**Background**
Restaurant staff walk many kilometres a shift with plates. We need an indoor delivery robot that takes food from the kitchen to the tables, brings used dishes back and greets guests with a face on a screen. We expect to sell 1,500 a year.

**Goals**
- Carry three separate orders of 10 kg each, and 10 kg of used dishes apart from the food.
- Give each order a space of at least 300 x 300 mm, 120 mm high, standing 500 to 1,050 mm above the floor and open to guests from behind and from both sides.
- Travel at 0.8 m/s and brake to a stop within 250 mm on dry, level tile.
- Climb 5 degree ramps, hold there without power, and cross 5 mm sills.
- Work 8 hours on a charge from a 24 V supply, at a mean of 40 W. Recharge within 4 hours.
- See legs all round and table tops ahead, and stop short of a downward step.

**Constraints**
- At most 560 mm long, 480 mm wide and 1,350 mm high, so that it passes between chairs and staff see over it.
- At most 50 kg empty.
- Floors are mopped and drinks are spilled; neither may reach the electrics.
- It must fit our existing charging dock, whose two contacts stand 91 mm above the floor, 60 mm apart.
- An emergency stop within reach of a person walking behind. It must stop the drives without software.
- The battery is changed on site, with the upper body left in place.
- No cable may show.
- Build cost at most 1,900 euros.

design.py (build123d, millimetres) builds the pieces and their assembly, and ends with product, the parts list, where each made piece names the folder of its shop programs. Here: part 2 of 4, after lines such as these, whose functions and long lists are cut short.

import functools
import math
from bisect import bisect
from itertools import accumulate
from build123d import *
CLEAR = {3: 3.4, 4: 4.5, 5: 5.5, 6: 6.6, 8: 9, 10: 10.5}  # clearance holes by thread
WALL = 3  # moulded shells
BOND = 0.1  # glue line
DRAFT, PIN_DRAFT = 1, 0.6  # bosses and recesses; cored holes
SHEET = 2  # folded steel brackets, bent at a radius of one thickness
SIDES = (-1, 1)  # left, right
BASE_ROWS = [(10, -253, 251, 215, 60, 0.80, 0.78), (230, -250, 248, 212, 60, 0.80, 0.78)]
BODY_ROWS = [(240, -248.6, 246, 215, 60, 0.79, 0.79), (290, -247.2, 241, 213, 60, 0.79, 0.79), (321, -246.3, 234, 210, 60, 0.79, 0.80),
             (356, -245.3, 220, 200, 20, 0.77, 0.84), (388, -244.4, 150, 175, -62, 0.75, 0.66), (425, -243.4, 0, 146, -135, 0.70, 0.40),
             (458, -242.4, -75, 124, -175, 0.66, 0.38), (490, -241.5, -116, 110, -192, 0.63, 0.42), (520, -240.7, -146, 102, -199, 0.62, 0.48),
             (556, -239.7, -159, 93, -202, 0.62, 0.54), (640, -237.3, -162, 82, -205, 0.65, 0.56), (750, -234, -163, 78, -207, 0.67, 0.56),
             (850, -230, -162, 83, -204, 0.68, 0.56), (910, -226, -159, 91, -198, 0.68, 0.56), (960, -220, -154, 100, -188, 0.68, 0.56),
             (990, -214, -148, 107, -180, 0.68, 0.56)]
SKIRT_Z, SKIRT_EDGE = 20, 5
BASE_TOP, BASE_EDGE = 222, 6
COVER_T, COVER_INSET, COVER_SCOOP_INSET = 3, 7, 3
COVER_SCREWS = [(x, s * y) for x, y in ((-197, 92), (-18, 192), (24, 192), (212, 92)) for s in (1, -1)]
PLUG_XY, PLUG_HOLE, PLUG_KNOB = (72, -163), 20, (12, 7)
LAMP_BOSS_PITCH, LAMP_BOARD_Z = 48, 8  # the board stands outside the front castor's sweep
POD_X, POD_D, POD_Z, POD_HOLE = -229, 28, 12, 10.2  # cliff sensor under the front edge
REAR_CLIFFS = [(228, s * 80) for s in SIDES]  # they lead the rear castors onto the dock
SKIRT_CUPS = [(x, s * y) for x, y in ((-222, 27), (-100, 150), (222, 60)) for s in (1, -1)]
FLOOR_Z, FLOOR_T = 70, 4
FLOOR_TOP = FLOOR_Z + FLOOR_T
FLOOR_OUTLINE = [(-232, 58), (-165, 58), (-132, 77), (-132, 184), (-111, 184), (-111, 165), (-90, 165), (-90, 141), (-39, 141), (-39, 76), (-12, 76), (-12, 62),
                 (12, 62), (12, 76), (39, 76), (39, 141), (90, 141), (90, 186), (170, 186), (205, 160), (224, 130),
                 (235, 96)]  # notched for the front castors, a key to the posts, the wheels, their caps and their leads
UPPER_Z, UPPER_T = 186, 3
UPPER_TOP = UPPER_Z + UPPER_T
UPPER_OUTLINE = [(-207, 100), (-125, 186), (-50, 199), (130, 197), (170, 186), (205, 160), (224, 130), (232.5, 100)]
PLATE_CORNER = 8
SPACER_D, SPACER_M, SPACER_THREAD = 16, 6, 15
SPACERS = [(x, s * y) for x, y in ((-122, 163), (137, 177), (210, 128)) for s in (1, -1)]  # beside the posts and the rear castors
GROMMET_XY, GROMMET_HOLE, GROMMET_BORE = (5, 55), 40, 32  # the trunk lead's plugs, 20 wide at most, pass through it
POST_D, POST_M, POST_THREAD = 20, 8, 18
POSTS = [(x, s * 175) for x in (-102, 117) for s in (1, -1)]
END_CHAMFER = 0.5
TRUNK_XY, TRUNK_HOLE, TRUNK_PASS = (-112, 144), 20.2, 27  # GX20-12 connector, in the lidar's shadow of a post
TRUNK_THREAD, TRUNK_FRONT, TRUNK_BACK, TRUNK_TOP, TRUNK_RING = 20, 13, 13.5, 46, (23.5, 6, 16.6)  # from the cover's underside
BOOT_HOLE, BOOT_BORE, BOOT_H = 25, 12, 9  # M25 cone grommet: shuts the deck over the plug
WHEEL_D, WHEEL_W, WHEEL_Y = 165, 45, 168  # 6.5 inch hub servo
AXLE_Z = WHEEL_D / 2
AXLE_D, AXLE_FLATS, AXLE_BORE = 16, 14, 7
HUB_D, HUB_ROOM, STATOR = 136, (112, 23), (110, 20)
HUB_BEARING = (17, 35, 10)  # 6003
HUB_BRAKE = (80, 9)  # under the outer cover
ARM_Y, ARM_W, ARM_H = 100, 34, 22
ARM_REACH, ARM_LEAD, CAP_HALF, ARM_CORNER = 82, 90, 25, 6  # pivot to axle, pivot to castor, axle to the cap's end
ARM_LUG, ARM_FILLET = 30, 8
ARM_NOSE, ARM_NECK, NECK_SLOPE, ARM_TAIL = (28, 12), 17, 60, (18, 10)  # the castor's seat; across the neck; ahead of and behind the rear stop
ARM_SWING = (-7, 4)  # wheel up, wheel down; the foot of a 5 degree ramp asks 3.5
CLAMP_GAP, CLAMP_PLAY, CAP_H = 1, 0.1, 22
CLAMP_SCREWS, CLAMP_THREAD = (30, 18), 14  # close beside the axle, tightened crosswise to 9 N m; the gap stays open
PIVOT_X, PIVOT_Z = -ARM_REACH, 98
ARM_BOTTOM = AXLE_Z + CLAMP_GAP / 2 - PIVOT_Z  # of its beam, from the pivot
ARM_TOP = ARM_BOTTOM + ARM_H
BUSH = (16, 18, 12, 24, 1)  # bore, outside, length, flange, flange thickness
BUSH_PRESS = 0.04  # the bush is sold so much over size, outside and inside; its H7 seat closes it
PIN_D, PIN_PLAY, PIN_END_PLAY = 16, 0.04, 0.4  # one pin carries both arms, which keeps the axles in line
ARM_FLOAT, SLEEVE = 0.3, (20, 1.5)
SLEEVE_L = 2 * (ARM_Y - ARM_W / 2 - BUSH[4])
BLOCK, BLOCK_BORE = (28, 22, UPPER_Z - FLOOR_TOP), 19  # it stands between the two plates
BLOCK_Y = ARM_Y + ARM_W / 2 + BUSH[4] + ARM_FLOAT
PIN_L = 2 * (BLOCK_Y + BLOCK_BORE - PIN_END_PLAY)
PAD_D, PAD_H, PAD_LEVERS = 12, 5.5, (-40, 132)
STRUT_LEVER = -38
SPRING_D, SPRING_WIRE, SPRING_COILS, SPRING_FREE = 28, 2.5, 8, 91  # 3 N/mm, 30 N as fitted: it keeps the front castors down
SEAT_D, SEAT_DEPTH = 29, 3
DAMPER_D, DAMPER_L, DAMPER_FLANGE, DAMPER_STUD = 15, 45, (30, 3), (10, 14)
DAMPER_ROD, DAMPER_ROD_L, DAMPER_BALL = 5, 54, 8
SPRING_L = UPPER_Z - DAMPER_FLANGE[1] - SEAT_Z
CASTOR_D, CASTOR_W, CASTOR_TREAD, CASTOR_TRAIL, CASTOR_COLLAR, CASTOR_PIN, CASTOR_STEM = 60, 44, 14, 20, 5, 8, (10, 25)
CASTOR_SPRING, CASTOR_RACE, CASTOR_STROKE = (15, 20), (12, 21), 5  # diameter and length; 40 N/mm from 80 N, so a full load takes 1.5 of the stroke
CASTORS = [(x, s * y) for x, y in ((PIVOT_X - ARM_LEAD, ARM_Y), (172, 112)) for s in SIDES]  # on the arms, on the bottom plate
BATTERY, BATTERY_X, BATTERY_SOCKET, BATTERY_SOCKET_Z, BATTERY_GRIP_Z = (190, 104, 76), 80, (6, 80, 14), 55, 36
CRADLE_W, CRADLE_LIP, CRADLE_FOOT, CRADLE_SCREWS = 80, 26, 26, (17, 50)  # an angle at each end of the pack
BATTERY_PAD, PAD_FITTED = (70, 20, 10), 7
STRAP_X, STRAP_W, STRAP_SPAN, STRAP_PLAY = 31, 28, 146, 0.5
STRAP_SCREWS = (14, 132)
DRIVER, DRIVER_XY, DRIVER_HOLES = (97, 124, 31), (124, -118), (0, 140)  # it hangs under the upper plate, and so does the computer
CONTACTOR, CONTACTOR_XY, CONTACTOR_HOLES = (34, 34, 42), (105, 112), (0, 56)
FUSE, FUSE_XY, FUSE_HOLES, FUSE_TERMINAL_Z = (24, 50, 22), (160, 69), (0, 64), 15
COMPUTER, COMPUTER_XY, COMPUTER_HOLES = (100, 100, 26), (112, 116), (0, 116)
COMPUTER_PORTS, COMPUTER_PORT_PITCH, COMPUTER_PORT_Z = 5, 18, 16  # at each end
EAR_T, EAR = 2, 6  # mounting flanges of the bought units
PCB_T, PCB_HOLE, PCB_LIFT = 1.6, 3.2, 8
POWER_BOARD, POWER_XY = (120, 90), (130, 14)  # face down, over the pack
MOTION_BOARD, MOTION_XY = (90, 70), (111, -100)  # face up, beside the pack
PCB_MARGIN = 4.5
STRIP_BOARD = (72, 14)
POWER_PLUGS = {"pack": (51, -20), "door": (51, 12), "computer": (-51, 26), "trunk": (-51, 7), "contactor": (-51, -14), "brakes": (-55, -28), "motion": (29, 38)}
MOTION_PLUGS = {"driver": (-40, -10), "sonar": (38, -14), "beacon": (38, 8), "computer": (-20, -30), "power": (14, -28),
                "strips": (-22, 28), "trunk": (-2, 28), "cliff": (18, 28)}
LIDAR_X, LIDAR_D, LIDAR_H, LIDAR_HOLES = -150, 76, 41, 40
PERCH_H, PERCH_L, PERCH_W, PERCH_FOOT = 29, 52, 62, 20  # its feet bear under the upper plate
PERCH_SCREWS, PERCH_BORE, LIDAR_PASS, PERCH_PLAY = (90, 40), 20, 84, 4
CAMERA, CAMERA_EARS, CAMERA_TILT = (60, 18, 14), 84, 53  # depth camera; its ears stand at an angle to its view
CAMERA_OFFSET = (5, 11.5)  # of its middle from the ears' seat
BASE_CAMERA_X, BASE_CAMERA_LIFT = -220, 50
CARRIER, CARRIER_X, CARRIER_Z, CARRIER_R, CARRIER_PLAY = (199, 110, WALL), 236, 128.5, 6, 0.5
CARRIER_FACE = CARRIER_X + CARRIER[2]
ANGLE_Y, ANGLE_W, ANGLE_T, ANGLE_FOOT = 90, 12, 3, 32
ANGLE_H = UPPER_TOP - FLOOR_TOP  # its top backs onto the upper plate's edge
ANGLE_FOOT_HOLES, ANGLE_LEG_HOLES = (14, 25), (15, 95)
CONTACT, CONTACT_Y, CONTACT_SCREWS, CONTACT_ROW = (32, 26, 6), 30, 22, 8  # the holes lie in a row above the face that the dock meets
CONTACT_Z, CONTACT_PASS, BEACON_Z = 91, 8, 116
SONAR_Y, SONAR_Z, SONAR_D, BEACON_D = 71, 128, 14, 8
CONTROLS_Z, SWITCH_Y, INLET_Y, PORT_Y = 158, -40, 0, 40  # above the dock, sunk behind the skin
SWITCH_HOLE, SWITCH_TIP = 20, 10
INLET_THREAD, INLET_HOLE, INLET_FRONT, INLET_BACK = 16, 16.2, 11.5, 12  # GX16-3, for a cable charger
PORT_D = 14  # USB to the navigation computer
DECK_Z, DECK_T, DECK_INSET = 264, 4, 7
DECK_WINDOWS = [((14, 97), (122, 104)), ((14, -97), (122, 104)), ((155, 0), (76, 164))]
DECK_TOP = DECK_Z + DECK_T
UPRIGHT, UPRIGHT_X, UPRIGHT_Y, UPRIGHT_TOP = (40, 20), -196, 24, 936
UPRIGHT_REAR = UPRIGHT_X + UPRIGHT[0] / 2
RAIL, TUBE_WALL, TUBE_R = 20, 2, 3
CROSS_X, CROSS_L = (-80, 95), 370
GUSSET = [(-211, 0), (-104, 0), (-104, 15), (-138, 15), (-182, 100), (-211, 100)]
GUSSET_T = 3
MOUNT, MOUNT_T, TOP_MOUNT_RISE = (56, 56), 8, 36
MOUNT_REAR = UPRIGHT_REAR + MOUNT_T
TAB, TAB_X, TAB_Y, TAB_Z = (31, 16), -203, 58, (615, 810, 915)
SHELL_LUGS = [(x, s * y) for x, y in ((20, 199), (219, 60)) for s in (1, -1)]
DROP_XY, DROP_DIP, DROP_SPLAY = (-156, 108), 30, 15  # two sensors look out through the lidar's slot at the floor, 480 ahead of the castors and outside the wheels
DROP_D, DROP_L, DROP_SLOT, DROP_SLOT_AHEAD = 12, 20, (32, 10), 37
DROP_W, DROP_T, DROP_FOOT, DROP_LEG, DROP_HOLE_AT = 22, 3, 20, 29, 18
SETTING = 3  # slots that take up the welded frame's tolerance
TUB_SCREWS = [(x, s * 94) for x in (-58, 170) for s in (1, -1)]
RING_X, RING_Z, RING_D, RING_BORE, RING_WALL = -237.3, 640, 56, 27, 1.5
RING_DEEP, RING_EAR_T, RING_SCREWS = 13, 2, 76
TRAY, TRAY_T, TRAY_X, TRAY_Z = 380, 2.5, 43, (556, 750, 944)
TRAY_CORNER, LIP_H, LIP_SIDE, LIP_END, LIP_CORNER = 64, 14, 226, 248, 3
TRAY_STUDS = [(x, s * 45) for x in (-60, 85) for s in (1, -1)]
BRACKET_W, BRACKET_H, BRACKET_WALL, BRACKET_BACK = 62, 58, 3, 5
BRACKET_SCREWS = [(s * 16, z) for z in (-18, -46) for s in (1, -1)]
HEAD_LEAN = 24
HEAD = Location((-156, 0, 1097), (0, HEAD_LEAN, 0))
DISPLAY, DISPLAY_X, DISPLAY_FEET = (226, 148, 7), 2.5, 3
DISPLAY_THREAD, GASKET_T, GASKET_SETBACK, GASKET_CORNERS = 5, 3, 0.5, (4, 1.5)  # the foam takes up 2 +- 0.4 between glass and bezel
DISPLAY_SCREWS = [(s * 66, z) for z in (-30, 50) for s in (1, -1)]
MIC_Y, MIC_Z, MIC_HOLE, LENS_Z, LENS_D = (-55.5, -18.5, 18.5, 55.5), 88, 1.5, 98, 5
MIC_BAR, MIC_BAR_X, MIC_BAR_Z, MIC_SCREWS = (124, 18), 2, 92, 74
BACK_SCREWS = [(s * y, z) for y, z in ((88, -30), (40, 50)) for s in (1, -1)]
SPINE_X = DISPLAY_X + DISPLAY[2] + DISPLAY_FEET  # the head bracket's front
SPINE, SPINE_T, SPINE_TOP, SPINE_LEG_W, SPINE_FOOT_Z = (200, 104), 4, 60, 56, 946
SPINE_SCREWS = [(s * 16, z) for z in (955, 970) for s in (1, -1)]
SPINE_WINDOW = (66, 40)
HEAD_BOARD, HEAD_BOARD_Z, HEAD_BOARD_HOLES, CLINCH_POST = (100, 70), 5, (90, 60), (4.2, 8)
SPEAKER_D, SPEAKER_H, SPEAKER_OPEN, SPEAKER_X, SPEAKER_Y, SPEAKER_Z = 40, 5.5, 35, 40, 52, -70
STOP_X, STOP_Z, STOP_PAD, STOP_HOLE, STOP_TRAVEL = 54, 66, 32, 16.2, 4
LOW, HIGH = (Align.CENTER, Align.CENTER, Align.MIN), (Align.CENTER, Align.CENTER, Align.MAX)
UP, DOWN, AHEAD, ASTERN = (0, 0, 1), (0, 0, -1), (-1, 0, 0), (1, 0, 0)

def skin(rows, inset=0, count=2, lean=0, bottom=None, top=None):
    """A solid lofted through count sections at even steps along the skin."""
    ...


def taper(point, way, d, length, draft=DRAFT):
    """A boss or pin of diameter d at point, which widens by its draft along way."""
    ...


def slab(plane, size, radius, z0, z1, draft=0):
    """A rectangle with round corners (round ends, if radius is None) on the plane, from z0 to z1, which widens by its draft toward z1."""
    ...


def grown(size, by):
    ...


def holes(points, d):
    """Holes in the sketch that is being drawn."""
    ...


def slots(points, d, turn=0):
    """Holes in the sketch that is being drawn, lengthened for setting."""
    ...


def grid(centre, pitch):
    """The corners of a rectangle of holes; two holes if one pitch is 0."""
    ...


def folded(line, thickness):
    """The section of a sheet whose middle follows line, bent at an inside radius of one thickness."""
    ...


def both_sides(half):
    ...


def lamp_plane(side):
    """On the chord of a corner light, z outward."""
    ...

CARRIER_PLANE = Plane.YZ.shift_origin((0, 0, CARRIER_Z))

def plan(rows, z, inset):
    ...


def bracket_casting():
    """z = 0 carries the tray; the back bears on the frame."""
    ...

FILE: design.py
def make_tray_bracket():
    with BuildPart() as bracket:
        add(bracket_casting())
        add([taper((MOUNT_REAR, y, z), ASTERN, CLEAR[6], BRACKET_BACK + 1, 0) for y, z in BRACKET_SCREWS], mode=Mode.SUBTRACT)
        add([taper((x, y, 0), DOWN, CLEAR[4], BRACKET_WALL, 0) for x, y in TRAY_STUDS], mode=Mode.SUBTRACT)
    return bracket.part


# ---------------------------------------------------------------- Chassis and suspension

PACK_FRONT, PACK_REAR = (BATTERY_X + s * BATTERY[0] / 2 for s in SIDES)
CRADLE_X = (PACK_FRONT - PAD_FITTED, PACK_REAR)
CRADLE_HOLES = [p for s, x in zip(SIDES, CRADLE_X) for p in grid((x + s * CRADLE_SCREWS[0], 0), (0, CRADLE_SCREWS[1]))]
STRAP_HOLES = grid((STRAP_X, 0), STRAP_SCREWS)
CONTACTOR_FEET, FUSE_FEET = grid(CONTACTOR_XY, CONTACTOR_HOLES[::-1]), grid(FUSE_XY, FUSE_HOLES[::-1])
BLOCK_HOLES = [(PIVOT_X, s * (BLOCK_Y + BLOCK[1] / 2)) for s in SIDES]
STRUTS = [(PIVOT_X + STRUT_LEVER, s * ARM_Y) for s in SIDES]
ANGLE_HOLES = [(CARRIER_X - x, s * ANGLE_Y) for s in SIDES for x in ANGLE_FOOT_HOLES]
CAMERA_HOLES = grid((BASE_CAMERA_X, 0), (0, CAMERA_EARS))
PERCH_HOLES = grid((LIDAR_X, 0), PERCH_SCREWS)
DRIVER_FEET, COMPUTER_FEET = grid(DRIVER_XY, DRIVER_HOLES[::-1]), grid(COMPUTER_XY, COMPUTER_HOLES[::-1])
POWER_HOLES, MOTION_HOLES = grid(POWER_XY, grown(POWER_BOARD, -PCB_MARGIN)), grid(MOTION_XY, grown(MOTION_BOARD, -PCB_MARGIN))
FLOOR_M4, FLOOR_M3 = SKIRT_CUPS + STRAP_HOLES + CRADLE_HOLES + CONTACTOR_FEET + FUSE_FEET + ANGLE_HOLES, CAMERA_HOLES + MOTION_HOLES
UPPER_M3 = COVER_SCREWS + PERCH_HOLES + DRIVER_FEET + COMPUTER_FEET + POWER_HOLES


def make_bottom_plate():
    with BuildPart() as plate:
        with BuildSketch() as outline:
            Polygon(*both_sides(FLOOR_OUTLINE), align=None)
            fillet(outline.vertices(), PLATE_CORNER / 2)
            with Locations((LIDAR_X, 0)):  # the lidar passes on its mount
                RectangleRounded(*grown((PERCH_W + 2 * PERCH_FOOT, PERCH_L), PERCH_PLAY), PERCH_PLAY, mode=Mode.SUBTRACT)
                Circle((LIDAR_D + PERCH_PLAY) / 2, mode=Mode.SUBTRACT)
            holes(CASTORS[2:], CLEAR[10])
            holes(SPACERS + BLOCK_HOLES, CLEAR[6])
            holes(FLOOR_M4, 4)
            holes(FLOOR_M3, 3)
        extrude(amount=FLOOR_T)
    return plate.part


def make_upper_plate():
    with BuildPart() as plate:
        with BuildSketch() as outline:
            Polygon(*both_sides(UPPER_OUTLINE), align=None)
            fillet(outline.vertices(), 2 * PLATE_CORNER)
            holes(SPACERS + BLOCK_HOLES, CLEAR[6])
            holes(POSTS, CLEAR[8])
            holes(STRUTS, CLEAR[10])
            holes([GROMMET_XY], GROMMET_HOLE)
            holes([(LIDAR_X, 0)], LIDAR_PASS)
            holes(UPPER_M3, 3)
        extrude(amount=UPPER_T)
    return plate.part


def tapped_bar(d, length, thread, deep):
    with BuildPart() as bar:
        Cylinder(d / 2, length, align=LOW)
        chamfer(bar.edges().filter_by(GeomType.CIRCLE), END_CHAMFER)
        with Locations(*[Plane(f) for f in bar.faces().filter_by(Axis.Z)]):
            Hole(thread / 2, deep)
            Hole(tap_drill(thread) / 2, deep + 4)
    return bar.part


def tap_drill(thread):
    return {3: 2.5, 4: 3.3, 5: 4.2, 6: 5, 8: 6.8, 10: 8.5}[thread]


def make_chassis_spacer():
    return tapped_bar(SPACER_D, UPPER_Z - FLOOR_TOP, SPACER_M, SPACER_THREAD)


def make_slot_post():
    return tapped_bar(POST_D, DECK_Z - UPPER_TOP, POST_M, POST_THREAD)


AXLE_SLOT = (AXLE_D + CLAMP_PLAY, (AXLE_FLATS - CLAMP_GAP) / 2)

ARM_ENDS, NOSE_Z = (-ARM_LEAD - ARM_NOSE[0] / 2, PAD_LEVERS[1] + ARM_TAIL[1]), FLOOR_Z - PIVOT_Z


def stop_face(x):
    """A point of the arm's underside where it lies flat on a rubber stop at the end of its swing."""
    swing = math.radians(ARM_SWING[x > 0])
    return x, (FLOOR_TOP + PAD_H - PIVOT_Z) / math.cos(swing) + x * math.tan(swing)


def arm_profile():
    """Side view, with the pivot at the origin: the beam, the lug for the pin, the dropped nose for the castor and the tail over the rear stop."""
    (tip, end), run, seat_z = ARM_ENDS, 1 / math.tan(math.radians(NECK_SLOPE)), NOSE_Z + ARM_NOSE[1]
    nape, lug = (tip + ARM_NOSE[0] + 2, seat_z), math.sqrt((ARM_LUG / 2) ** 2 - ARM_TOP ** 2)
    throat, heel = stop_face(PAD_LEVERS[0] - PAD_D - 2), stop_face(PAD_LEVERS[1] - PAD_D - 1)
    chest = throat[0] + (throat[1] - ARM_BOTTOM) / math.tan(math.radians(-ARM_SWING[0]))
    crest, roots = (nape[0] + run * (ARM_TOP - seat_z), ARM_TOP), [(s * lug, ARM_TOP) for s in SIDES]
    with BuildSketch() as view:
        with BuildLine():
            Polyline(roots[0], crest, nape, (tip, seat_z), (tip, NOSE_Z), (nape[0] + ARM_NECK - run * ARM_NOSE[1], NOSE_Z), throat, (chest, ARM_BOTTOM),
                     (PAD_LEVERS[1] - ARM_TAIL[0], ARM_BOTTOM), heel, stop_face(end), (end, ARM_TOP), roots[1])
            ThreePointArc(roots[1], (0, ARM_LUG / 2), roots[0])
        make_face()
        fillet([view.vertices().sort_by_distance(p)[0] for p in (*roots, nape, throat, heel)], ARM_FILLET)
        fillet([view.vertices().sort_by_distance(p)[0] for p in (crest, (end, ARM_TOP))], ARM_CORNER)
    return view.sketch


def make_swing_arm():
    """The pivot is the y axis; the slot underneath takes the axle's upper flat."""
    with BuildPart() as arm:
        with BuildSketch(Plane.XZ):
            add(arm_profile())
        extrude(amount=ARM_W / 2, both=True)
        with Locations(*[Plane((x, y, ARM_BOTTOM), z_dir=DOWN) for x, y in grid((ARM_REACH, 0), CLAMP_SCREWS)]):
            Hole(6 / 2, CLAMP_THREAD)  # M6 from below, so that a wheel drops out with its cap
            Hole(tap_drill(6) / 2, CLAMP_THREAD + 4)
        with Locations((-ARM_LEAD, 0, 0)):
            Hole(CLEAR[10] / 2)
        with Locations((ARM_REACH, 0, ARM_BOTTOM)):
            Box(AXLE_SLOT[0], ARM_W, AXLE_SLOT[1], align=LOW, mode=Mode.SUBTRACT)
        with Locations((STRUT_LEVER, 0, ARM_TOP)):
            Hole(SEAT_D / 2, SEAT_DEPTH)
        with Locations(Plane.XZ):
            Hole(BUSH[1] / 2)  # H7
        chamfer(arm.edges().filter_by(GeomType.CIRCLE).filter_by(lambda e: abs(e.radius - BUSH[1] / 2) < 0.01 and e.is_closed), END_CHAMFER)
    return arm.part


def make_axle_cap():
    with BuildPart() as cap:
        with BuildSketch():
            RectangleRounded(2 * CAP_HALF, ARM_W, ARM_CORNER)
            holes(grid((0, 0), CLAMP_SCREWS), CLEAR[6])
        extrude(amount=-CAP_H)
        Box(AXLE_SLOT[0], ARM_W, AXLE_SLOT[1], align=HIGH, mode=Mode.SUBTRACT)
    return cap.part


def bent(line, thickness, width):
    """A strip along the line (x, z), width across y."""
    with BuildPart() as strip:
        with BuildSketch(Plane.XZ):
            add(folded(line, thickness))
        extrude(amount=width / 2, both=True)
    return strip.part


def hat(inside, height, span):
    """The middle line of a hat section that stands on z = 0."""
    wall, top = (inside + SHEET) / 2, height - SHEET / 2
    return [(-span / 2, SHEET / 2), (-wall, SHEET / 2), (-wall, top), (wall, top), (wall, SHEET / 2), (span / 2, SHEET / 2)]


def make_pivot_block():
    """It stands on z = 0, and the pin enters from -y."""
    mouth = Plane((0, -BLOCK[1] / 2, PIVOT_Z - FLOOR_TOP), z_dir=(0, -1, 0))
    with BuildPart() as block:
        Box(*BLOCK, align=LOW)
        with Locations(mouth):
            Hole(PIN_D / 2, BLOCK_BORE - 1)  # H7
            chamfer(block.edges().filter_by(GeomType.CIRCLE).sort_by(Axis.Y)[0], END_CHAMFER)
            Hole(PIN_D / 2 - 0.25, BLOCK_BORE)
        with Locations(*[Plane(f) for f in block.faces().filter_by(Axis.Z)]):
            Hole(SPACER_M / 2, SPACER_THREAD)
            Hole(tap_drill(SPACER_M) / 2, SPACER_THREAD + 4)
    return block.part


def make_pivot_pin():
    with BuildPart() as pin:
        Cylinder((PIN_D - PIN_PLAY) / 2, PIN_L, align=LOW)
        chamfer(pin.edges().filter_by(GeomType.CIRCLE), 2 * END_CHAMFER)
    return pin.part


def make_pivot_sleeve():
    """Keeps the arms apart."""
    with BuildPart() as sleeve:
        Cylinder(SLEEVE[0] / 2, SLEEVE_L)
        Hole(SLEEVE[0] / 2 - SLEEVE[1])
    return sleeve.part


def make_wheel_spring():
    """The room that the coil takes as fitted."""
    with BuildPart() as spring:
        Cylinder(SPRING_D / 2, SPRING_L, align=LOW)
        Hole(SPRING_D / 2 - SPRING_WIRE)
    return spring.part


CRADLE_LINE = [(-CRADLE_FOOT, SHEET / 2), (-SHEET / 2, SHEET / 2), (-SHEET / 2, CRADLE_LIP)]
STRAP_LINE = hat(BATTERY[1] + 2 * STRAP_PLAY, BATTERY[2] + STRAP_PLAY + SHEET, STRAP_SPAN)
PERCH_LINE = hat(PERCH_W - 2 * SHEET, PERCH_H, PERCH_W + 2 * PERCH_FOOT)
ANGLE_LINE = [(-ANGLE_FOOT, ANGLE_T / 2), (-ANGLE_T / 2, ANGLE_T / 2), (-ANGLE_T / 2, ANGLE_H)]


def make_battery_cradle():
    with BuildPart() as cradle:
        add(bent(CRADLE_LINE, SHEET, CRADLE_W))
        fillet(cradle.edges().filter_by(Axis.X).group_by(Axis.Z)[-1] + cradle.edges().filter_by(Axis.Z).group_by(Axis.X)[0], LIP_CORNER)
        with Locations(*grid((-CRADLE_SCREWS[0], 0), (0, CRADLE_SCREWS[1]))):
            Hole(CLEAR[4] / 2)
    return cradle.part


def make_battery_strap():
    with BuildPart() as strap:
        add(bent(STRAP_LINE, SHEET, STRAP_W))
        with Locations(*grid((0, 0), STRAP_SCREWS[::-1])):
            Hole(CLEAR[4] / 2)
    return strap.part


def make_battery_pad():
    """Foam; the pack squeezes it by 30% against the front cradle."""
    with BuildPart() as pad:
        with BuildSketch():
            RectangleRounded(*BATTERY_PAD[:2], LIP_CORNER)
        extrude(amount=BATTERY_PAD[2])
    return pad.part


def make_lidar_mount():
    with BuildPart() as mount:
        add(bent(PERCH_LINE, SHEET, PERCH_L))
        with Locations(*grid((0, 0), PERCH_SCREWS)):
            Hole(CLEAR[3] / 2)
        with GridLocations(LIDAR_HOLES, LIDAR_HOLES, 2, 2):
            Hole(CLEAR[3] / 2)
        Hole(PERCH_BORE / 2)
    return mount.part


def make_carrier_angle():
    with BuildPart() as angle:
        add(bent(ANGLE_LINE, ANGLE_T, ANGLE_W))
        with Locations(*[(-x, 0) for x in ANGLE_FOOT_HOLES]):
            Hole(CLEAR[4] / 2)
        with Locations(*[Plane.YZ.shift_origin((0, 0, z)) for z in ANGLE_LEG_HOLES]):
            Hole(3 / 2)  # M3
    return angle.part


CARRIER_SCREWS = [(s * ANGLE_Y, FLOOR_TOP + z) for s in SIDES for z in ANGLE_LEG_HOLES]
CONTACT_POSTS = grid((0, CONTACT_Z + CONTACT_ROW), (2 * CONTACT_Y, 0))
CONTACT_HOLES = [p for post in CONTACT_POSTS for p in grid(post, (CONTACT_SCREWS, 0))]
SONARS, BEACONS = grid((0, SONAR_Z), (2 * SONAR_Y, 0)), grid((0, BEACON_Z), (2 * CONTACT_Y, 0))
CONTACT_ROW_HOLES = [(k * CONTACT_SCREWS / 2, CONTACT_ROW) for k in (-1, 0, 1)]


def make_contact_carrier():
    """The service door: a shallow pan whose rim follows the base's skin and guards the switch and the contacts."""
    with BuildPart() as carrier:
        add(slab(CARRIER_PLANE, CARRIER[:2], CARRIER_R, CARRIER_X, CARRIER_X + 20, -DRAFT))
        add(slab(CARRIER_PLANE, grown(CARRIER, -WALL), CARRIER_R - WALL, CARRIER_FACE, CARRIER_X + 20, DRAFT), mode=Mode.SUBTRACT)
        add(skin(BASE_ROWS), mode=Mode.INTERSECT)
        with BuildSketch(Plane.YZ.offset(CARRIER_X)):
            for points, d in ((CARRIER_SCREWS + CONTACT_HOLES, CLEAR[3]), (CONTACT_POSTS, CONTACT_PASS), (SONARS, SONAR_D), (BEACONS, BEACON_D),
                              ([(SWITCH_Y, CONTROLS_Z)], SWITCH_HOLE), ([(PORT_Y, CONTROLS_Z)], PORT_D), ([(INLET_Y, CONTROLS_Z)], INLET_HOLE)):
                with Locations(*points):
                    Circle(d / 2)
        extrude(amount=CARRIER[2], mode=Mode.SUBTRACT)
    return carrier.part


def make_charge_contact():
    """The outer holes fix it; the middle one takes a brass post for the lead, so that no plastic lies in the joint."""
    with BuildPart() as contact:
        with BuildSketch():
            RectangleRounded(*CONTACT[:2], LIP_CORNER)
            holes(CONTACT_ROW_HOLES, 3)  # M3
        extrude(amount=CONTACT[2])
    return contact.part


# ---------------------------------------------------------------- Frame of the body

DROPS = [Location((DROP_XY[0], s * DROP_XY[1], DECK_TOP), 180 - s * DROP_SPLAY) for s in SIDES]
DROP_UP = Vector(UP).rotate(Axis.Y, DROP_DIP)
DROP_VIEW = Vector(ASTERN).rotate(Axis.Y, DROP_DIP)
DROP_LINE = [(-DROP_FOOT, DROP_T / 2), (0, DROP_T / 2), (DROP_LEG * DROP_UP.X, DROP_T / 2 + DROP_LEG * DROP_UP.Z)]
DROP_FACE = Plane((Vector(UP) + DROP_VIEW) * DROP_T / 2 + DROP_UP * DROP_HOLE_AT, x_dir=(0, 1, 0), z_dir=DROP_VIEW).location


def make_deck():
    with BuildPart() as deck:
        with BuildSketch():
            add(plan(BODY_ROWS, DECK_TOP, DECK_INSET))
            holes(POSTS, CLEAR[8])
            holes([TRUNK_XY], BOOT_HOLE)
            with Locations(*[place * Location((DROP_SLOT_AHEAD, 0, -DECK_TOP)) for place in DROPS]):
                SlotOverall(*DROP_SLOT, mode=Mode.SUBTRACT)
            for centre, size in DECK_WINDOWS:
                with Locations(centre):
                    RectangleRounded(*size, 2 * PLATE_CORNER, mode=Mode.SUBTRACT)
            holes(SHELL_LUGS + TUB_SCREWS, 4)  # M4
        extrude(amount=DECK_T)
    return deck.part


def make_sensor_angle():
    """Its foot is welded on the deck; its leg leans forward, square to the drop sensor's view."""
    with BuildPart() as angle:
        add(bent(DROP_LINE, DROP_T, DROP_W))
        with Locations(DROP_FACE):
            Hole(DROP_D / 2, DROP_T + 1)
    return angle.part


def box_tube(size, length):
    with BuildPart() as tube:
        with BuildSketch():
            RectangleRounded(*size, TUBE_R)
            RectangleRounded(*grown(size, -TUBE_WALL), TUBE_R - TUBE_WALL, mode=Mode.SUBTRACT)
        extrude(amount=length)
    return tube.part


FOOT_RAIL_L, LONG_RAIL_L = CROSS_X[0] - RAIL / 2 - UPRIGHT_REAR, CROSS_X[1] - CROSS_X[0] - RAIL


def make_upright():
    return box_tube(UPRIGHT, UPRIGHT_TOP - DECK_TOP)


def make_foot_rail():
    return box_tube((RAIL, RAIL), FOOT_RAIL_L)


def make_long_rail():
    return box_tube((RAIL, RAIL), LONG_RAIL_L)


def make_cross_rail():
    return box_tube((RAIL, RAIL), CROSS_L)


def make_gusset():
    with BuildPart() as gusset:
        with BuildSketch() as outline:
            Polygon(*GUSSET, align=None)
            fillet(outline.vertices(), 2)
        extrude(amount=GUSSET_T)
    return gusset.part


def mount_plate(rise, head_screws):
    """y = 0 is the underside of the tray that it carries."""
    with BuildPart() as plate:
        with BuildSketch():
            with Locations((0, -BRACKET_H - 2)):
                RectangleRounded(MOUNT[0], MOUNT[1] + rise, 4, align=(Align.CENTER, Align.MIN))
            holes(BRACKET_SCREWS, 6)  # M6
            if head_screws:
                holes([(y, z - TRAY_Z[-1]) for y, z in head_screws], 5)  # M5
        extrude(amount=MOUNT_T)
    return plate.part


def make_tray_plate():
    return mount_plate(0, [])


def make_top_plate():
    return mount_plate(TOP_MOUNT_RISE, SPINE_SCREWS)


def make_shell_tab():
    with BuildPart() as tab:
        with BuildSketch() as outline:
            Rectangle(*TAB, align=(Align.MIN, Align.CENTER))
            fillet(outline.vertices().group_by(Axis.X)[-1], LIP_CORNER)
            slots([(TAB_Y - UPRIGHT_Y - UPRIGHT[1] / 2, 0)], CLEAR[4], 90)
        extrude(amount=SHEET)
    return tab.part


def in_head(point):
    """A point of the robot, in the head's frame."""
    return (HEAD.inverse() * Location(point)).position


SPINE_FOOT = in_head((MOUNT_REAR + SPINE_T / 2, 0, SPINE_FOOT_Z))
SPINE_LINE = [(SPINE_X + SPINE_T / 2, SPINE_TOP),
              (SPINE_X + SPINE_T / 2, SPINE_FOOT.Z + (SPINE_FOOT.X - SPINE_X - SPINE_T / 2) / math.tan(math.radians(HEAD_LEAN))), (SPINE_FOOT.X, SPINE_FOOT.Z)]
HEAD_BOARD_POSTS = grid((0, HEAD_BOARD_Z), HEAD_BOARD_HOLES)


def make_head_bracket():
    with BuildPart() as bracket:
        add(bent(SPINE_LINE, SPINE_T, SPINE_LEG_W))
        with BuildSketch(Plane.YZ.offset(SPINE_X)):
            with Locations((0, SPINE_TOP - SPINE[1] / 2)):
                RectangleRounded(*SPINE, PLATE_CORNER)
        extrude(amount=SPINE_T)
        with BuildSketch(Plane.YZ.offset(SPINE_X)):
            with Locations((0, HEAD_BOARD_Z)):
                RectangleRounded(*SPINE_WINDOW, PLATE_CORNER)
            for points, d in ((DISPLAY_SCREWS, CLEAR[3]), (BACK_SCREWS, 4), (HEAD_BOARD_POSTS, CLINCH_POST[0])):
                with Locations(*points):
                    Circle(d / 2)
        extrude(amount=SPINE_T, mode=Mode.SUBTRACT)
        upright_slots = [slab(Plane((MOUNT_REAR, y, z), x_dir=UP, z_dir=ASTERN), (CLEAR[5] + SETTING, CLEAR[5]), None, -1, SPINE_T + 1) for y, z in SPINE_SCREWS]
        add([HEAD.inverse() * slot for slot in upright_slots], mode=Mode.SUBTRACT)
    return bracket.part


# ---------------------------------------------------------------- Circuit boards

def bare_board(size, fixings):
    with BuildPart() as board:
        with BuildSketch():
            RectangleRounded(*size, 2)
            holes(fixings, PCB_HOLE)
        extrude(amount=PCB_T)
    return board.part


def make_power_board():
    return bare_board(POWER_BOARD, grid((0, 0), grown(POWER_BOARD, -PCB_MARGIN)))


def make_motion_board():
    return bare_board(MOTION_BOARD, grid((0, 0), grown(MOTION_BOARD, -PCB_MARGIN)))


def make_strip_board():
    return bare_board(STRIP_BOARD, grid((0, 0), (LAMP_BOSS_PITCH, 0)))


def make_ring_board():
    with BuildPart() as board:
        with BuildSketch() as outline:
            Circle(RING_D / 2)
            SlotCenterToCenter(RING_SCREWS, 10, rotation=90)
            fillet([v for v in outline.vertices() if abs(math.hypot(v.X, v.Y) - RING_D / 2) < 0.01 and abs(v.Y) > 1], 2)
            holes(grid((0, 0), (0, RING_SCREWS)), PCB_HOLE)
        extrude(amount=PCB_T)
    return board.part

# ---------------------------------------------------------------- Bought units

def turned(outline):
    """The outline (r, z), turned about z."""
    with BuildPart() as part:
        with BuildSketch(Plane.XZ):
            with BuildLine():
                Polyline(*outline, close=True)
            make_face()
        revolve(axis=Axis.Z)
    return part.part


AXLE_SHOULDER, AXLE_END = ARM_Y + ARM_W / 2 - WHEEL_Y, ARM_Y - ARM_W / 2 - 4 - WHEEL_Y
HUB_BEARING_Z = (HUB_ROOM[1] + HUB_BEARING[2]) / 2
HUB_SEAT, HUB_BRAKE_END = HUB_BEARING[0] / 2 - 0.02, WHEEL_W / 2 + HUB_BRAKE[1]


def make_hub_stator():
    """Axle and wound stator; z points outboard."""
    seat, (core, stack), side = HUB_SEAT, STATOR, WHEEL_W / 2
    with BuildPart() as stator:
        add(turned([(AXLE_BORE / 2, AXLE_END), (AXLE_D / 2, AXLE_END), (AXLE_D / 2, AXLE_SHOULDER), (10, AXLE_SHOULDER), (10, 0.9 - side), (seat, 0.9 - side),
                    (seat, -3), (core / 2 - 18, -3), (core / 2 - 18, -stack / 2), (core / 2, -stack / 2), (core / 2, stack / 2), (core / 2 - 18, stack / 2),
                    (core / 2 - 18, 3), (seat, 3), (seat, HUB_BRAKE_END), (0, HUB_BRAKE_END), (0, 0), (AXLE_BORE / 2, 0)]))
        with Locations((0, 0, AXLE_SHOULDER)):  # the flats end on both sides of the clamp, which so holds the axle endwise
            with GridLocations(0, AXLE_FLATS + 4, 1, 2):
                Box(AXLE_D, 4, ARM_W + CLAMP_PLAY, align=HIGH, mode=Mode.SUBTRACT)
    return stator.part


def make_hub_rotor():
    """Shell with its magnets and side covers; the outer cover houses the brake."""
    side, (room, wide), seat = WHEEL_W / 2, HUB_ROOM, HUB_BEARING[1] / 2
    end, drum, lid = wide / 2 + HUB_BEARING[2], HUB_BRAKE[0] / 2 + 1, HUB_BRAKE_END + 1
    return turned([(0, lid + 2), (drum + 1, lid + 2), (drum + 3, lid), (drum + 3, side - 6), (HUB_D / 2 - 8, side - 6), (HUB_D / 2 - 5, side), (HUB_D / 2, side),
                   (HUB_D / 2, -side), (HUB_D / 2 - 5, -side), (HUB_D / 2 - 8, 6 - side), (30, 6 - side), (24, -side), (10.5, -side), (10.5, -end), (seat, -end),
                   (seat, -wide / 2), (room / 2, -wide / 2), (room / 2, wide / 2), (seat, wide / 2), (seat, end), (drum, end), (drum, lid), (0, lid)])


def make_hub_brake():
    """Springs apply it and its coil lifts it. Magnet, armature and lining are drawn as one."""
    return turned([(HUB_SEAT, WHEEL_W / 2), (HUB_BRAKE[0] / 2, WHEEL_W / 2), (HUB_BRAKE[0] / 2, HUB_BRAKE_END), (HUB_SEAT, HUB_BRAKE_END)])


def make_hub_tyre():
    with BuildPart() as tyre:
        Cylinder(WHEEL_D / 2, WHEEL_W)
        fillet(tyre.edges().filter_by(GeomType.CIRCLE), 9)
        Hole(HUB_D / 2)
    return tyre.part


def make_hub_bearing():
    with BuildPart() as bearing:
        Cylinder(HUB_BEARING[1] / 2, HUB_BEARING[2])
        Hole(HUB_BEARING[0] / 2)
    return bearing.part


def make_damper_body():
    """z = 0 bears under the upper plate; the flange is the spring's seat."""
    (flange, thick), (stud, high), bore = DAMPER_FLANGE, DAMPER_STUD, DAMPER_ROD / 2 + 0.05
    end = -thick - DAMPER_L
    return turned([(0, high), (stud / 2 - 1, high), (stud / 2, high - 1), (stud / 2, 0), (flange / 2, 0), (flange / 2, -thick), (DAMPER_D / 2, -thick),
                   (DAMPER_D / 2, end + 1), (DAMPER_D / 2 - 1, end), (bore, end), (bore, end + 30), (0, end + 30)])


def make_damper_rod():
    with BuildPart() as rod:
        with Locations((0, 0, DAMPER_BALL / 2)):
            Sphere(DAMPER_BALL / 2)
            Cylinder(DAMPER_ROD / 2, DAMPER_ROD_L - DAMPER_BALL / 2, align=LOW)
    return rod.part


def make_pivot_bush():
    bore, outside, length, flange, thick = BUSH
    bore, outside = bore + BUSH_PRESS, outside + BUSH_PRESS
    return turned([(bore / 2, thick), (flange / 2, thick), (flange / 2, 0), (outside / 2, 0), (outside / 2, thick - length + 0.8),
                   (outside / 2 - 0.45, thick - length), (bore / 2, thick - length)])


def make_rubber_stop():
    with BuildPart() as pad:
        Cone(0.42 * PAD_D, PAD_D / 2, PAD_H, align=HIGH)
    return pad.part


CASTOR_AXLE = Location((CASTOR_TRAIL, 0, CASTOR_D / 2 - FLOOR_Z), (90, 0, 0))
RACE_TOP = -CASTOR_COLLAR - CASTOR_SPRING[1]
RACE_END, RACE_FLANGE = RACE_TOP - CASTOR_RACE[1], 1.5


def make_castor_stem():
    """A spanner holds the hexagon while the nut is tightened. The race slides between the pin's shoulder and its head."""
    (d, length), pin, shoulder = CASTOR_STEM, CASTOR_PIN / 2, RACE_TOP + CASTOR_STROKE
    with BuildPart() as stem:
        add(turned([(0, length), (d / 2 - 1, length), (d / 2, length - 1), (d / 2, shoulder), (pin, shoulder), (pin, RACE_END), (pin + 2, RACE_END),
                    (pin + 2, RACE_END - 2), (0, RACE_END - 2)]))
        with BuildSketch():
            RegularPolygon(0.8 * d, 6, major_radius=False)
        extrude(amount=-CASTOR_COLLAR)
    return stem.part


def make_castor_spring():
    """A polyurethane sleeve, as fitted."""
    with BuildPart() as spring:
        Cylinder(CASTOR_SPRING[0] / 2, CASTOR_SPRING[1], align=LOW)
        Hole(CASTOR_STEM[0] / 2 + 0.1)
    return spring.part


def make_castor_race():
    """The swivel's inner race; its balls are not drawn."""
    bore, track, flange, high, low = CASTOR_PIN / 2 + 0.05, CASTOR_RACE[0] / 2, CASTOR_SPRING[0] / 2, RACE_TOP - RACE_FLANGE, RACE_END + RACE_FLANGE
    return turned([(bore, RACE_TOP), (flange, RACE_TOP), (flange, high), (track, high), (track, low), (flange, low), (flange, RACE_END), (bore, RACE_END)])


def make_castor_hood():
    gap = CASTOR_W - 2 * CASTOR_TREAD
    with BuildPart() as hood_part:
        with BuildSketch(Plane.XZ):
            with Locations((CASTOR_TRAIL, CASTOR_D / 2 - FLOOR_Z)):
                Circle(CASTOR_D / 2 - 3)  # thread guard between the wheels
        extrude(amount=gap / 2, both=True)
        fillet(hood_part.edges().filter_by(GeomType.CIRCLE), 1.5)
        split(bisect_by=Plane.YZ.offset(gap / 2 + 1))
        with BuildSketch(Plane.XY.offset((RACE_TOP + RACE_END) / 2)):  # neck round the race
            with Locations((gap / 4, 0)):
                SlotCenterToCenter(gap / 2, gap - 0.4)
            holes([(0, 0)], CASTOR_RACE[0] + 0.2)
        extrude(amount=CASTOR_RACE[1] / 2 - RACE_FLANGE - 0.1, both=True)
        with Locations(CASTOR_AXLE):
            Cylinder(3, CASTOR_W - 8)
    return hood_part.part


def castor_wheel(side):
    with BuildPart() as wheel:
        with Locations(CASTOR_AXLE * Rot(90 + 90 * side, 0, 0)):
            with Locations((0, 0, (CASTOR_W - CASTOR_TREAD + 0.3) / 2)):
                Cylinder(CASTOR_D / 2, CASTOR_TREAD - 0.3)
            fillet(wheel.edges().filter_by(GeomType.CIRCLE), 4)
            with Locations((0, 0, CASTOR_W / 2)):
                Cylinder(0.36 * CASTOR_D, 3, mode=Mode.SUBTRACT)
            with Locations((0, 0, CASTOR_W / 2 - 1.5)):
                Cylinder(0.12 * CASTOR_D, 3)
            Cylinder(3.1, CASTOR_W - 7.8, mode=Mode.SUBTRACT)
    return wheel.part


def make_castor_left_wheel():
    return castor_wheel(-1)


def make_castor_right_wheel():
    return castor_wheel(1)


def make_battery():
    with BuildPart() as pack:
        Box(*BATTERY, align=LOW)
        fillet(pack.edges(), 4)
        with Locations((BATTERY[0] / 2, 0, BATTERY_SOCKET_Z)):  # keyed socket: load and charge
            Box(*BATTERY_SOCKET, align=(Align.MIN, Align.CENTER, Align.CENTER))
        with BuildSketch(Plane.XY.offset(BATTERY_GRIP_Z)):  # grip
            with Locations((BATTERY[0] / 2, 0)):
                RectangleRounded(44, 80, 10)
                RectangleRounded(34, 70, 5, mode=Mode.SUBTRACT)
        extrude(amount=3, both=True)
    return pack.part


def flanged_case(size, fixings, thread=4):
    """A case on a flange with screw holes."""
    with BuildPart() as case:
        with BuildSketch():
            RectangleRounded(size[0], fixings[1] + 2 * EAR, 2)
            holes(grid((0, 0), fixings), CLEAR[thread])
        extrude(amount=EAR_T)
        Box(*size, align=LOW)
    return case.part


def make_servo_driver():
    with BuildPart() as driver:
        add(flanged_case(DRIVER, DRIVER_HOLES, 3))
        with Locations((0, 0, DRIVER[2])):
            with GridLocations(0, 10, 1, 11):
                Box(DRIVER[0], 6, 8, align=HIGH, mode=Mode.SUBTRACT)  # fins
        with Locations((DRIVER[0] / 2 + 5, 0, 4)):
            Box(10, DRIVER[1] - 10, 14, align=LOW)  # keyed sockets
    return driver.part


def make_contactor():
    with BuildPart() as unit:
        add(flanged_case(CONTACTOR, CONTACTOR_HOLES))
        with Locations((0, 0, CONTACTOR[2])):
            with GridLocations(0, 18, 1, 2):
                Cylinder(4, 5, align=LOW)  # terminals
    return unit.part


def make_fuse_holder():
    """Three blade fuses pull out upward; each way has a shrouded terminal at both ends of the case."""
    with BuildPart() as block:
        add(flanged_case(FUSE, FUSE_HOLES))
        with Locations((0, 0, FUSE[2])):
            with GridLocations(FUSE[0] / 3, 0, 3, 1):
                Box(5, 19, 8, align=LOW)
    return block.part


def make_computer():
    with BuildPart() as computer:
        add(flanged_case(COMPUTER, COMPUTER_HOLES, 3))
        with Locations((0, 0, COMPUTER[2])):
            with GridLocations(0, 8, 1, 11):
                Box(COMPUTER[0], 5, 5, align=HIGH, mode=Mode.SUBTRACT)  # fins
        with Locations((0, 0, COMPUTER_PORT_Z)):
            with GridLocations(COMPUTER_PORT_PITCH, COMPUTER[1], COMPUTER_PORTS, 2):
                Box(14, 4, 7, mode=Mode.SUBTRACT)  # sockets
    return computer.part


def make_lidar():
    with BuildPart() as lidar:
        Cylinder(LIDAR_D / 2, LIDAR_H / 2, align=LOW)
        Cylinder(LIDAR_D / 2 - 3, LIDAR_H, align=LOW)
        fillet(lidar.edges().group_by(Axis.Z)[-1], 3)
        with GridLocations(LIDAR_HOLES, LIDAR_HOLES, 2, 2):
            Cylinder(3 / 2, 6, align=LOW, mode=Mode.SUBTRACT)
    return lidar.part


def make_depth_camera():
    wide, high, deep = CAMERA
    with BuildPart() as camera:
        with BuildSketch():
            SlotCenterToCenter(CAMERA_EARS, 8, rotation=90)
            holes(grid((0, 0), (0, CAMERA_EARS)), PCB_HOLE)
        extrude(amount=EAR_T)
        Box(8, wide - 4, 7, align=LOW)
        with Locations(Location((-CAMERA_OFFSET[0], 0, CAMERA_OFFSET[1]), (0, -CAMERA_TILT, 0))):
            Box(high, wide, deep)
            with Locations(*[(0, y, deep / 2) for y in (-20, 0, 20)]):
                Hole(3.5, 1)  # projector and lenses
    return camera.part


def barrel_sensor(d, length):
    """Pushed into a hole of d; two sprung wings catch behind the panel."""
    r = d / 2 - 0.1
    with BuildPart() as sensor:
        add(turned([(0, 1), (d / 2 + 1, 1), (d / 2 + 1, 0), (r, 0), (r, -length), (0, -length)]))
        with BuildSketch(Plane.XZ):
            Polygon((r - 1, -CARRIER[2]), (r - 1, 1 - length), (r - 0.3, 1 - length), (r + 0.5, -CARRIER[2]), align=None)
            mirror(about=Plane.YZ)
        extrude(amount=1, both=True)
    return sensor.part


def make_sonar():
    return barrel_sensor(SONAR_D, 16)


def make_drop_sensor():
    return barrel_sensor(DROP_D, DROP_L)


def make_dock_receiver():
    return barrel_sensor(BEACON_D, 12)


def make_service_port():
    with BuildPart() as port:
        add(barrel_sensor(PORT_D, 16))
        add(slab(Plane.XY, (8.4, 2.6), None, -6, 2), mode=Mode.SUBTRACT)  # USB-C
    return port.part


def make_charge_socket():
    """GX16-3 panel socket; z = 0 is the panel's back. Shell, insert and pins are drawn as one."""
    r = INLET_THREAD / 2
    return turned([(0, 1), (6.6, 1), (6.6, INLET_FRONT), (r - 0.4, INLET_FRONT), (r, INLET_FRONT - 0.4), (r, 0), (9.5, 0), (9.5, -2.5), (r, -2.5), (r, -7.5),
                   (4.8, -7.5), (4.8, -INLET_BACK), (0, -INLET_BACK)])


def make_cliff_sensor():
    return turned([(0, -WALL), (POD_HOLE / 2 - BOND, -WALL), (POD_HOLE / 2 - BOND, 0), (8, 0), (8, 12), (0, 12)])


def make_switch_body():
    r = SWITCH_HOLE / 2 - 0.15
    with BuildPart() as body:
        Cylinder(11.5, 2, align=LOW)
        fillet(body.edges().group_by(Axis.Z)[-1], 1)
        Cylinder(r, 14, align=HIGH)
        with BuildSketch(Plane.XZ):  # sprung wings
            Polygon((r - 1, -CARRIER[2]), (r - 1, -13), (r - 0.2, -13), (r + 0.7, -CARRIER[2]), align=None)
            mirror(about=Plane.YZ)
        extrude(amount=2.5, both=True)
        Sphere(8.5, mode=Mode.SUBTRACT)
        with Locations((0, -6, -14), (0, 0, -14), (0, 6, -14)):
            Box(4.8, 0.8, 8, align=HIGH)
    return body.part


def make_switch_rocker():
    r, up = 8.3, 1.8
    with BuildPart() as rocker:
        with Locations(Rot(SWITCH_TIP, 0, 0)):
            Sphere(r)
            with Locations((0, 0, -r / 2)):
                Box(2 * r, 2 * r, r, align=HIGH, mode=Mode.SUBTRACT)
            for side, align in ((1, Align.MIN), (-1, Align.MAX)):
                with Locations(Location((0, 0, up), (side * SWITCH_TIP, 0, 0))):
                    Box(3 * r, 3 * r, 2 * r, align=(Align.CENTER, align, Align.MIN), mode=Mode.SUBTRACT)
    return rocker.part


def make_display():
    """z = 0 is the glass; it looks to +z."""
    with BuildPart() as display:
        with BuildSketch():
            RectangleRounded(*DISPLAY[:2], 4)
        extrude(amount=-DISPLAY[2])
        with Locations(*[(-y, z, -DISPLAY[2]) for y, z in DISPLAY_SCREWS]):
            Cylinder(3.5, DISPLAY_FEET, align=HIGH)
            with Locations((0, 0, -DISPLAY_FEET)):
                Cylinder(3 / 2, DISPLAY_THREAD, align=LOW, mode=Mode.SUBTRACT)
    return display.part


def make_head_computer():
    with BuildPart() as board:
        add(bare_board(HEAD_BOARD, grid((0, 0), HEAD_BOARD_HOLES)))
        with Locations((0, 0, PCB_T)):
            Box(36, 32, 8, align=LOW)  # heat sink
            with GridLocations(22, HEAD_BOARD[1] - 8, 3, 2):
                Box(16, 7, 6, align=LOW)  # keyed sockets
    return board.part


def make_microphone_bar():
    with BuildPart() as bar:
        add(bare_board(MIC_BAR, grid((0, 0), (MIC_SCREWS, 0))))
        with Locations(*[(y, MIC_Z - MIC_BAR_Z) for y in MIC_Y]):
            Cylinder(2.5, 4, align=HIGH)
        with Locations((0, LENS_Z - MIC_BAR_Z)):
            Cylinder(LENS_D / 2 - 0.2, 10, align=HIGH)
    return bar.part


def make_speaker():
    r = SPEAKER_D / 2
    return turned([(0, -2), (SPEAKER_OPEN / 2, -0.7), (SPEAKER_OPEN / 2, 0), (r, 0), (r, -1.5), (16.3, -3), (8.5, -3), (8.5, -SPEAKER_H), (0, -SPEAKER_H)])


def make_stop_body():
    return turned([(6.7, 5), (9, 5), (10, 4), (10, 0), (8, 0), (8, -9.5), (0, -9.5), (0, 0), (6.7, 0)])


def make_stop_head():
    with BuildPart() as head:
        with Locations((0, 0, 20)):
            Cylinder(15, 14)
        fillet(head.edges().group_by(Axis.Z)[-1], 7)
        fillet(head.edges().group_by(Axis.Z)[0], 1.5)
        with Locations((0, 0, STOP_TRAVEL)):
            Cylinder(6.55, 12, align=LOW)
    return head.part


def make_stop_nut():
    with BuildPart() as nut:
        with BuildSketch(Plane.XY.offset(-2)):
            Circle(10)
            with PolarLocations(10, 12):
                Circle(1, mode=Mode.SUBTRACT)
            holes([(0, 0)], 16)
        extrude(amount=-4)
    return nut.part


def make_stop_contacts():
    with BuildPart() as contacts:
        with Locations((0, 0, -9.5)):
            Box(20, 20, 6, align=HIGH)
            with GridLocations(8.8, 0, 2, 1):
                Box(8.5, 17.8, 18.5, align=HIGH)
            with GridLocations(8.8, 13.3, 2, 2):
                Box(2.8, 0.5, 24.5, align=HIGH)
    return contacts.part


def make_grommet():
    r, bore = GROMMET_HOLE / 2, GROMMET_BORE / 2
    return turned([(bore, 2), (r + 2.5, 2), (r + 2.5, 0), (r, 0), (r, -UPPER_T), (r + 2.5, -UPPER_T), (r + 2.5, -UPPER_T - 2), (bore, -UPPER_T - 2)])


def make_trunk_socket():
    """GX20-12 panel socket; z = 0 is the panel's back. Shell, insert and pins are drawn as one."""
    r = TRUNK_THREAD / 2
    return turned([(0, 1), (8.5, 1), (8.5, TRUNK_FRONT), (r - 0.4, TRUNK_FRONT), (r, TRUNK_FRONT - 0.4), (r, 0), (12, 0), (12, -2.5), (r, -2.5), (r, -8.5),
                   (6.25, -8.5), (6.25, -TRUNK_BACK), (0, -TRUNK_BACK)])


def make_trunk_plug():
    """GX20-12 cable plug, as it sits in its socket; the coupling ring is drawn as one with it."""
    (ring, low, high), r = TRUNK_RING, TRUNK_THREAD / 2
    return turned([(0, 1), (8.35, 1), (8.35, TRUNK_FRONT), (r, TRUNK_FRONT), (r, low), (ring / 2, low), (ring / 2, high), (10.5, high), (10.5, TRUNK_TOP - 11),
                   (7, TRUNK_TOP - 8), (7, TRUNK_TOP), (0, TRUNK_TOP)])


def make_trunk_boot():
    """z = 0 is the deck's top; the cone grips the trunk's sleeve."""
    r, bore = BOOT_HOLE / 2, BOOT_BORE / 2
    return turned([(bore, BOOT_H), (bore + 1.5, BOOT_H), (r, 3), (r + 3, 1.5), (r + 3, 0), (r, 0), (r, -DECK_T), (r + 1.5, -DECK_T), (r - 0.5, -DECK_T - 2),
                   (r - 2.5, -DECK_T - 2), (r - 2.5, 2), (bore, BOOT_H - 2)])


def make_service_plug():
    r, (knob, high) = PLUG_HOLE / 2, PLUG_KNOB
    with BuildPart() as plug:
        add(turned([(0, high), (knob / 2 - 1, high), (knob / 2, high - 1), (knob / 2, high - 2), (knob / 2 - 2, 2.5), (11, 2.5), (12, 1.5), (12, 0),
                    (r - 0.05, 0), (r - 0.05, -COVER_T), (r + 0.4, -COVER_T), (r - 0.55, -8.7), (r - 1.25, -8.7), (r - 1.25, 0), (0, 0)]))
        with Locations((0, 0, -0.8)):
            with PolarLocations(r, 6):
                Box(6, 2, 8, align=HIGH, mode=Mode.SUBTRACT)
    return plug.part


# ---------------------------------------------------------------- Fasteners

HEADS = {"ISO4762": {4: (7, 4, 3), 6: (10, 6, 5), 8: (13, 8, 6)}, "ISO7380": {4: (7.6, 2.2, 2.5), 5: (9.5, 2.75, 3), 8: (14, 4.4, 5)},
         "ISO7045": {3: (5.6, 2.4, 0)}, "TAPPING": {2.9: (5.5, 2.4, 0), 3.5: (6.6, 2.9, 0)}}  # diameter, height, key


def screw(standard, d, length):
    wide, high, key = HEADS[standard][d]
    rim, top = {"ISO4762": (0.9, 0.9), "ISO7380": (0.15, 0.45)}.get(standard, (0.5, 0.62))
    point = (0.8 * d, 0.1 * d) if standard == "TAPPING" else (0.1 * d, 0.4 * d)
    with BuildPart() as part:
        with BuildSketch(Plane.XZ):
            with BuildLine():
                Polyline((top * wide / 2, high), (0, high), (0, -length), (point[1], -length), (d / 2, point[0] - length), (d / 2, 0), (wide / 2, 0), (wide / 2, rim * high))
                RadiusArc((wide / 2, rim * high), (top * wide / 2, high), -0.6 * wide)
            make_face()
        revolve(axis=Axis.Z)
        with BuildSketch(Plane.XY.offset(high)):
            if key:
                RegularPolygon(key / 2, 6, major_radius=False)
            else:
                Rectangle(wide / 2, d / 5)
                Rectangle(d / 5, wide / 2)
        extrude(amount=-0.55 * high, mode=Mode.SUBTRACT)
    return part.part


def nut(d, flats, high):
    with BuildPart() as part:
        with BuildSketch():
            RegularPolygon(flats / 2, 6, major_radius=False)
            holes([(0, 0)], d)
        extrude(amount=high)
    return part.part


def washer(bore, outside, thick):
    return turned([(bore / 2, 0), (outside / 2, 0), (outside / 2, thick), (bore / 2, thick)])


def lock_nut(d, flats, high, collar):
    """With a nylon insert in its collar."""
    with BuildPart() as part:
        add(nut(d, flats, high))
        add(turned([(d / 2, high), (0.47 * flats, high), (0.4 * flats, collar), (d / 2, collar)]))
    return part.part


def flange_nut(d, flats, high, flange):
    """The teeth under its flange are not drawn."""
    with BuildPart() as part:
        add(nut(d, flats, high))
        add(turned([(d / 2, 0), (flange / 2, 0), (flange / 2, 1.5), (flats / 2 - 0.1, 3), (d / 2, 3)]))
    return part.part


def standoff(d, length, stud):
    with BuildPart() as part:
        with BuildSketch():
            RegularPolygon({3: 5.5, 4: 7}[d] / 2, 6, major_radius=False)
        extrude(amount=length)
        Cylinder(d / 2, stud, align=HIGH)
        with Locations((0, 0, length)):
            Hole(d / 2, 2 * d)
    return part.part


def make_clinch_stud():
    return turned([(0, 0), (2, 0), (2, 11.5), (1.55, 12), (0, 12)])


def make_clinch_post():
    return turned([(1.5, 0), (CLINCH_POST[0] / 2, 0), (CLINCH_POST[0] / 2, CLINCH_POST[1]), (1.5, CLINCH_POST[1])])


def thumb_screw(d, length):
    """DIN 464; the knurl is not drawn."""
    high, disc = {3: (7.5, 2.5), 4: (9.5, 3.5)}[d]
    return turned([(0, -length), (0.4 * d, -length), (d / 2, 0.1 * d - length), (d / 2, 0), (d, 0), (d, high - disc), (2 * d, high - disc), (2 * d, high), (0, high)])


LUG_RING, LUG_L, LOCK_WASHER = (6.6, 3.2, 0.8), 16, (6.2, 3.1, 0.8)  # outside, bore, thickness


def make_ring_terminal():
    """The lead leaves along +x. Barrel and sleeve are drawn as one."""
    outside, bore, thick = LUG_RING
    with BuildPart() as lug:
        with BuildSketch():
            Circle(outside / 2)
            Rectangle(6, 3.4, align=(Align.MIN, Align.CENTER))
            holes([(0, 0)], bore)
        extrude(amount=thick)
        add(taper((5.5, 0, 2), ASTERN, 4.9, LUG_L - 5.5, 0))
    return lug.part


def make_lock_washer():
    outside, bore, thick = LOCK_WASHER
    with BuildPart() as washer:
        with BuildSketch():
            Circle(outside / 2)
            holes([(0, 0)], bore)
            Rectangle(outside, 0.3, align=(Align.MIN, Align.CENTER), mode=Mode.SUBTRACT)
        extrude(amount=thick)
    return washer.part


# ---------------------------------------------------------------- Places

def seat(point, way=UP, x_dir=None):
    """A place whose z points along way."""
    return Plane(point, x_dir=x_dir, z_dir=way).location


def seats(points, z, way=UP):
    return [seat((x, y, z), way) for x, y in points]


def facing(points, x, way=ASTERN):
    """Places (y, z) on a wall at x, upright."""
    return [seat((x, y, z), way, (0, way[0], 0)) for y, z in points]


ARMS = [(PIVOT_X, s * ARM_Y) for s in SIDES]
AXLES = [(0, s * ARM_Y) for s in SIDES]
HUBS = [seat((0, s * WHEEL_Y, AXLE_Z), (0, s, 0), ASTERN) for s in SIDES]
BLOCKS = [seat((x, y, FLOOR_TOP), UP, (s, 0, 0)) for s, (x, y) in zip(SIDES, BLOCK_HOLES)]
LAMPS = [lamp_plane(s).location for s in SIDES]
RING = facing([(0, RING_Z)], RING_X, AHEAD)[0]
POWER_Z, MOTION_Z, PERCH_Z, COVER_TOP = UPPER_Z - PCB_LIFT, FLOOR_TOP + PCB_LIFT, UPPER_Z - SHEET, BASE_TOP + COVER_T
BOARDS = {"power": seat((*POWER_XY, POWER_Z), DOWN, ASTERN), "motion": seat((*MOTION_XY, MOTION_Z), UP, ASTERN)}
CLIFFS = [(POD_X, 0, POD_Z + WALL), *[(x, y, SKIRT_Z + WALL) for x, y in REAR_CLIFFS]]
SWITCH = facing([(SWITCH_Y, CONTROLS_Z)], CARRIER_FACE)[0]
INLET = facing([(INLET_Y, CONTROLS_Z)], CARRIER_X)[0]
LUGS = [seat((CARRIER_FACE - PCB_LIFT, y, z), AHEAD, (0, s, 0)) for s, (y, z) in zip(SIDES, CONTACT_POSTS)]
STOP = HEAD * facing([(0, STOP_Z)], STOP_X)[0]
HEAD_BOARD_X = SPINE_X + CLINCH_POST[1]
RAIL_Z, UPRIGHT_SIDE = DECK_TOP + RAIL / 2, UPRIGHT_Y + UPRIGHT[1] / 2
HEAD_BACKWARD = tuple((HEAD * Location(ASTERN)).position - HEAD.position)
HEAD_FORWARD = tuple(-v for v in HEAD_BACKWARD)


# ---------------------------------------------------------------- Harness

def cable(d, colour, *way, on=()):
    """A cable along the points of way, its corners bent at 3.3 diameters; on names the bodies of the first points."""
    points = [Vector(p) for p in way]
    legs = [b - a for a, b in zip(points, points[1:])]
    bodies = [*on, *["frame"] * len(points)]
    through = [(bodies[0], points[0], legs[0])]
    for body, corner, before, after in zip(bodies[1:], points[1:], legs, legs[1:]):
        back = max(3.3 * d * math.tan(math.radians(before.get_angle(after)) / 2), d)
        through += [(body, corner - before.normalized() * back, before), (body, corner + after.normalized() * back, after)]
    through.append(("frame", points[-1], legs[-1]))
    return {"d": d, "finish": f"{colour} rubber", "through": [[body, list(p), list(v.normalized())] for body, p, v in through]}


def plug(board, name):
    """Where a lead leaves its plug: sideways on the power board, upward on the motion board."""
    places, high = {"power": (POWER_PLUGS, 2.5), "motion": (MOTION_PLUGS, 6)}[board]
    return (BOARDS[board] * Location((*places[name], PCB_T + high))).position


def at(place, *points):
    return [(place * Location(p)).position for p in points]


def to_socket(i, j, z):
    """From the height z up through the grommet, and across the upper plate to a pin of the trunk socket; i and j place a cable in the bundle."""
    (x0, y0), (x, y) = ((x + 2.2 * i, y + 2.2 * j) for x, y in (GROMMET_XY, TRUNK_XY))
    low = UPPER_TOP + 4.5 + 1.5 * i
    return [(x0, y0, z), (x0, y0, low + 14), (x + 15, y - 40, low), (x, y, low), (x, y, BASE_TOP - TRUNK_BACK)]
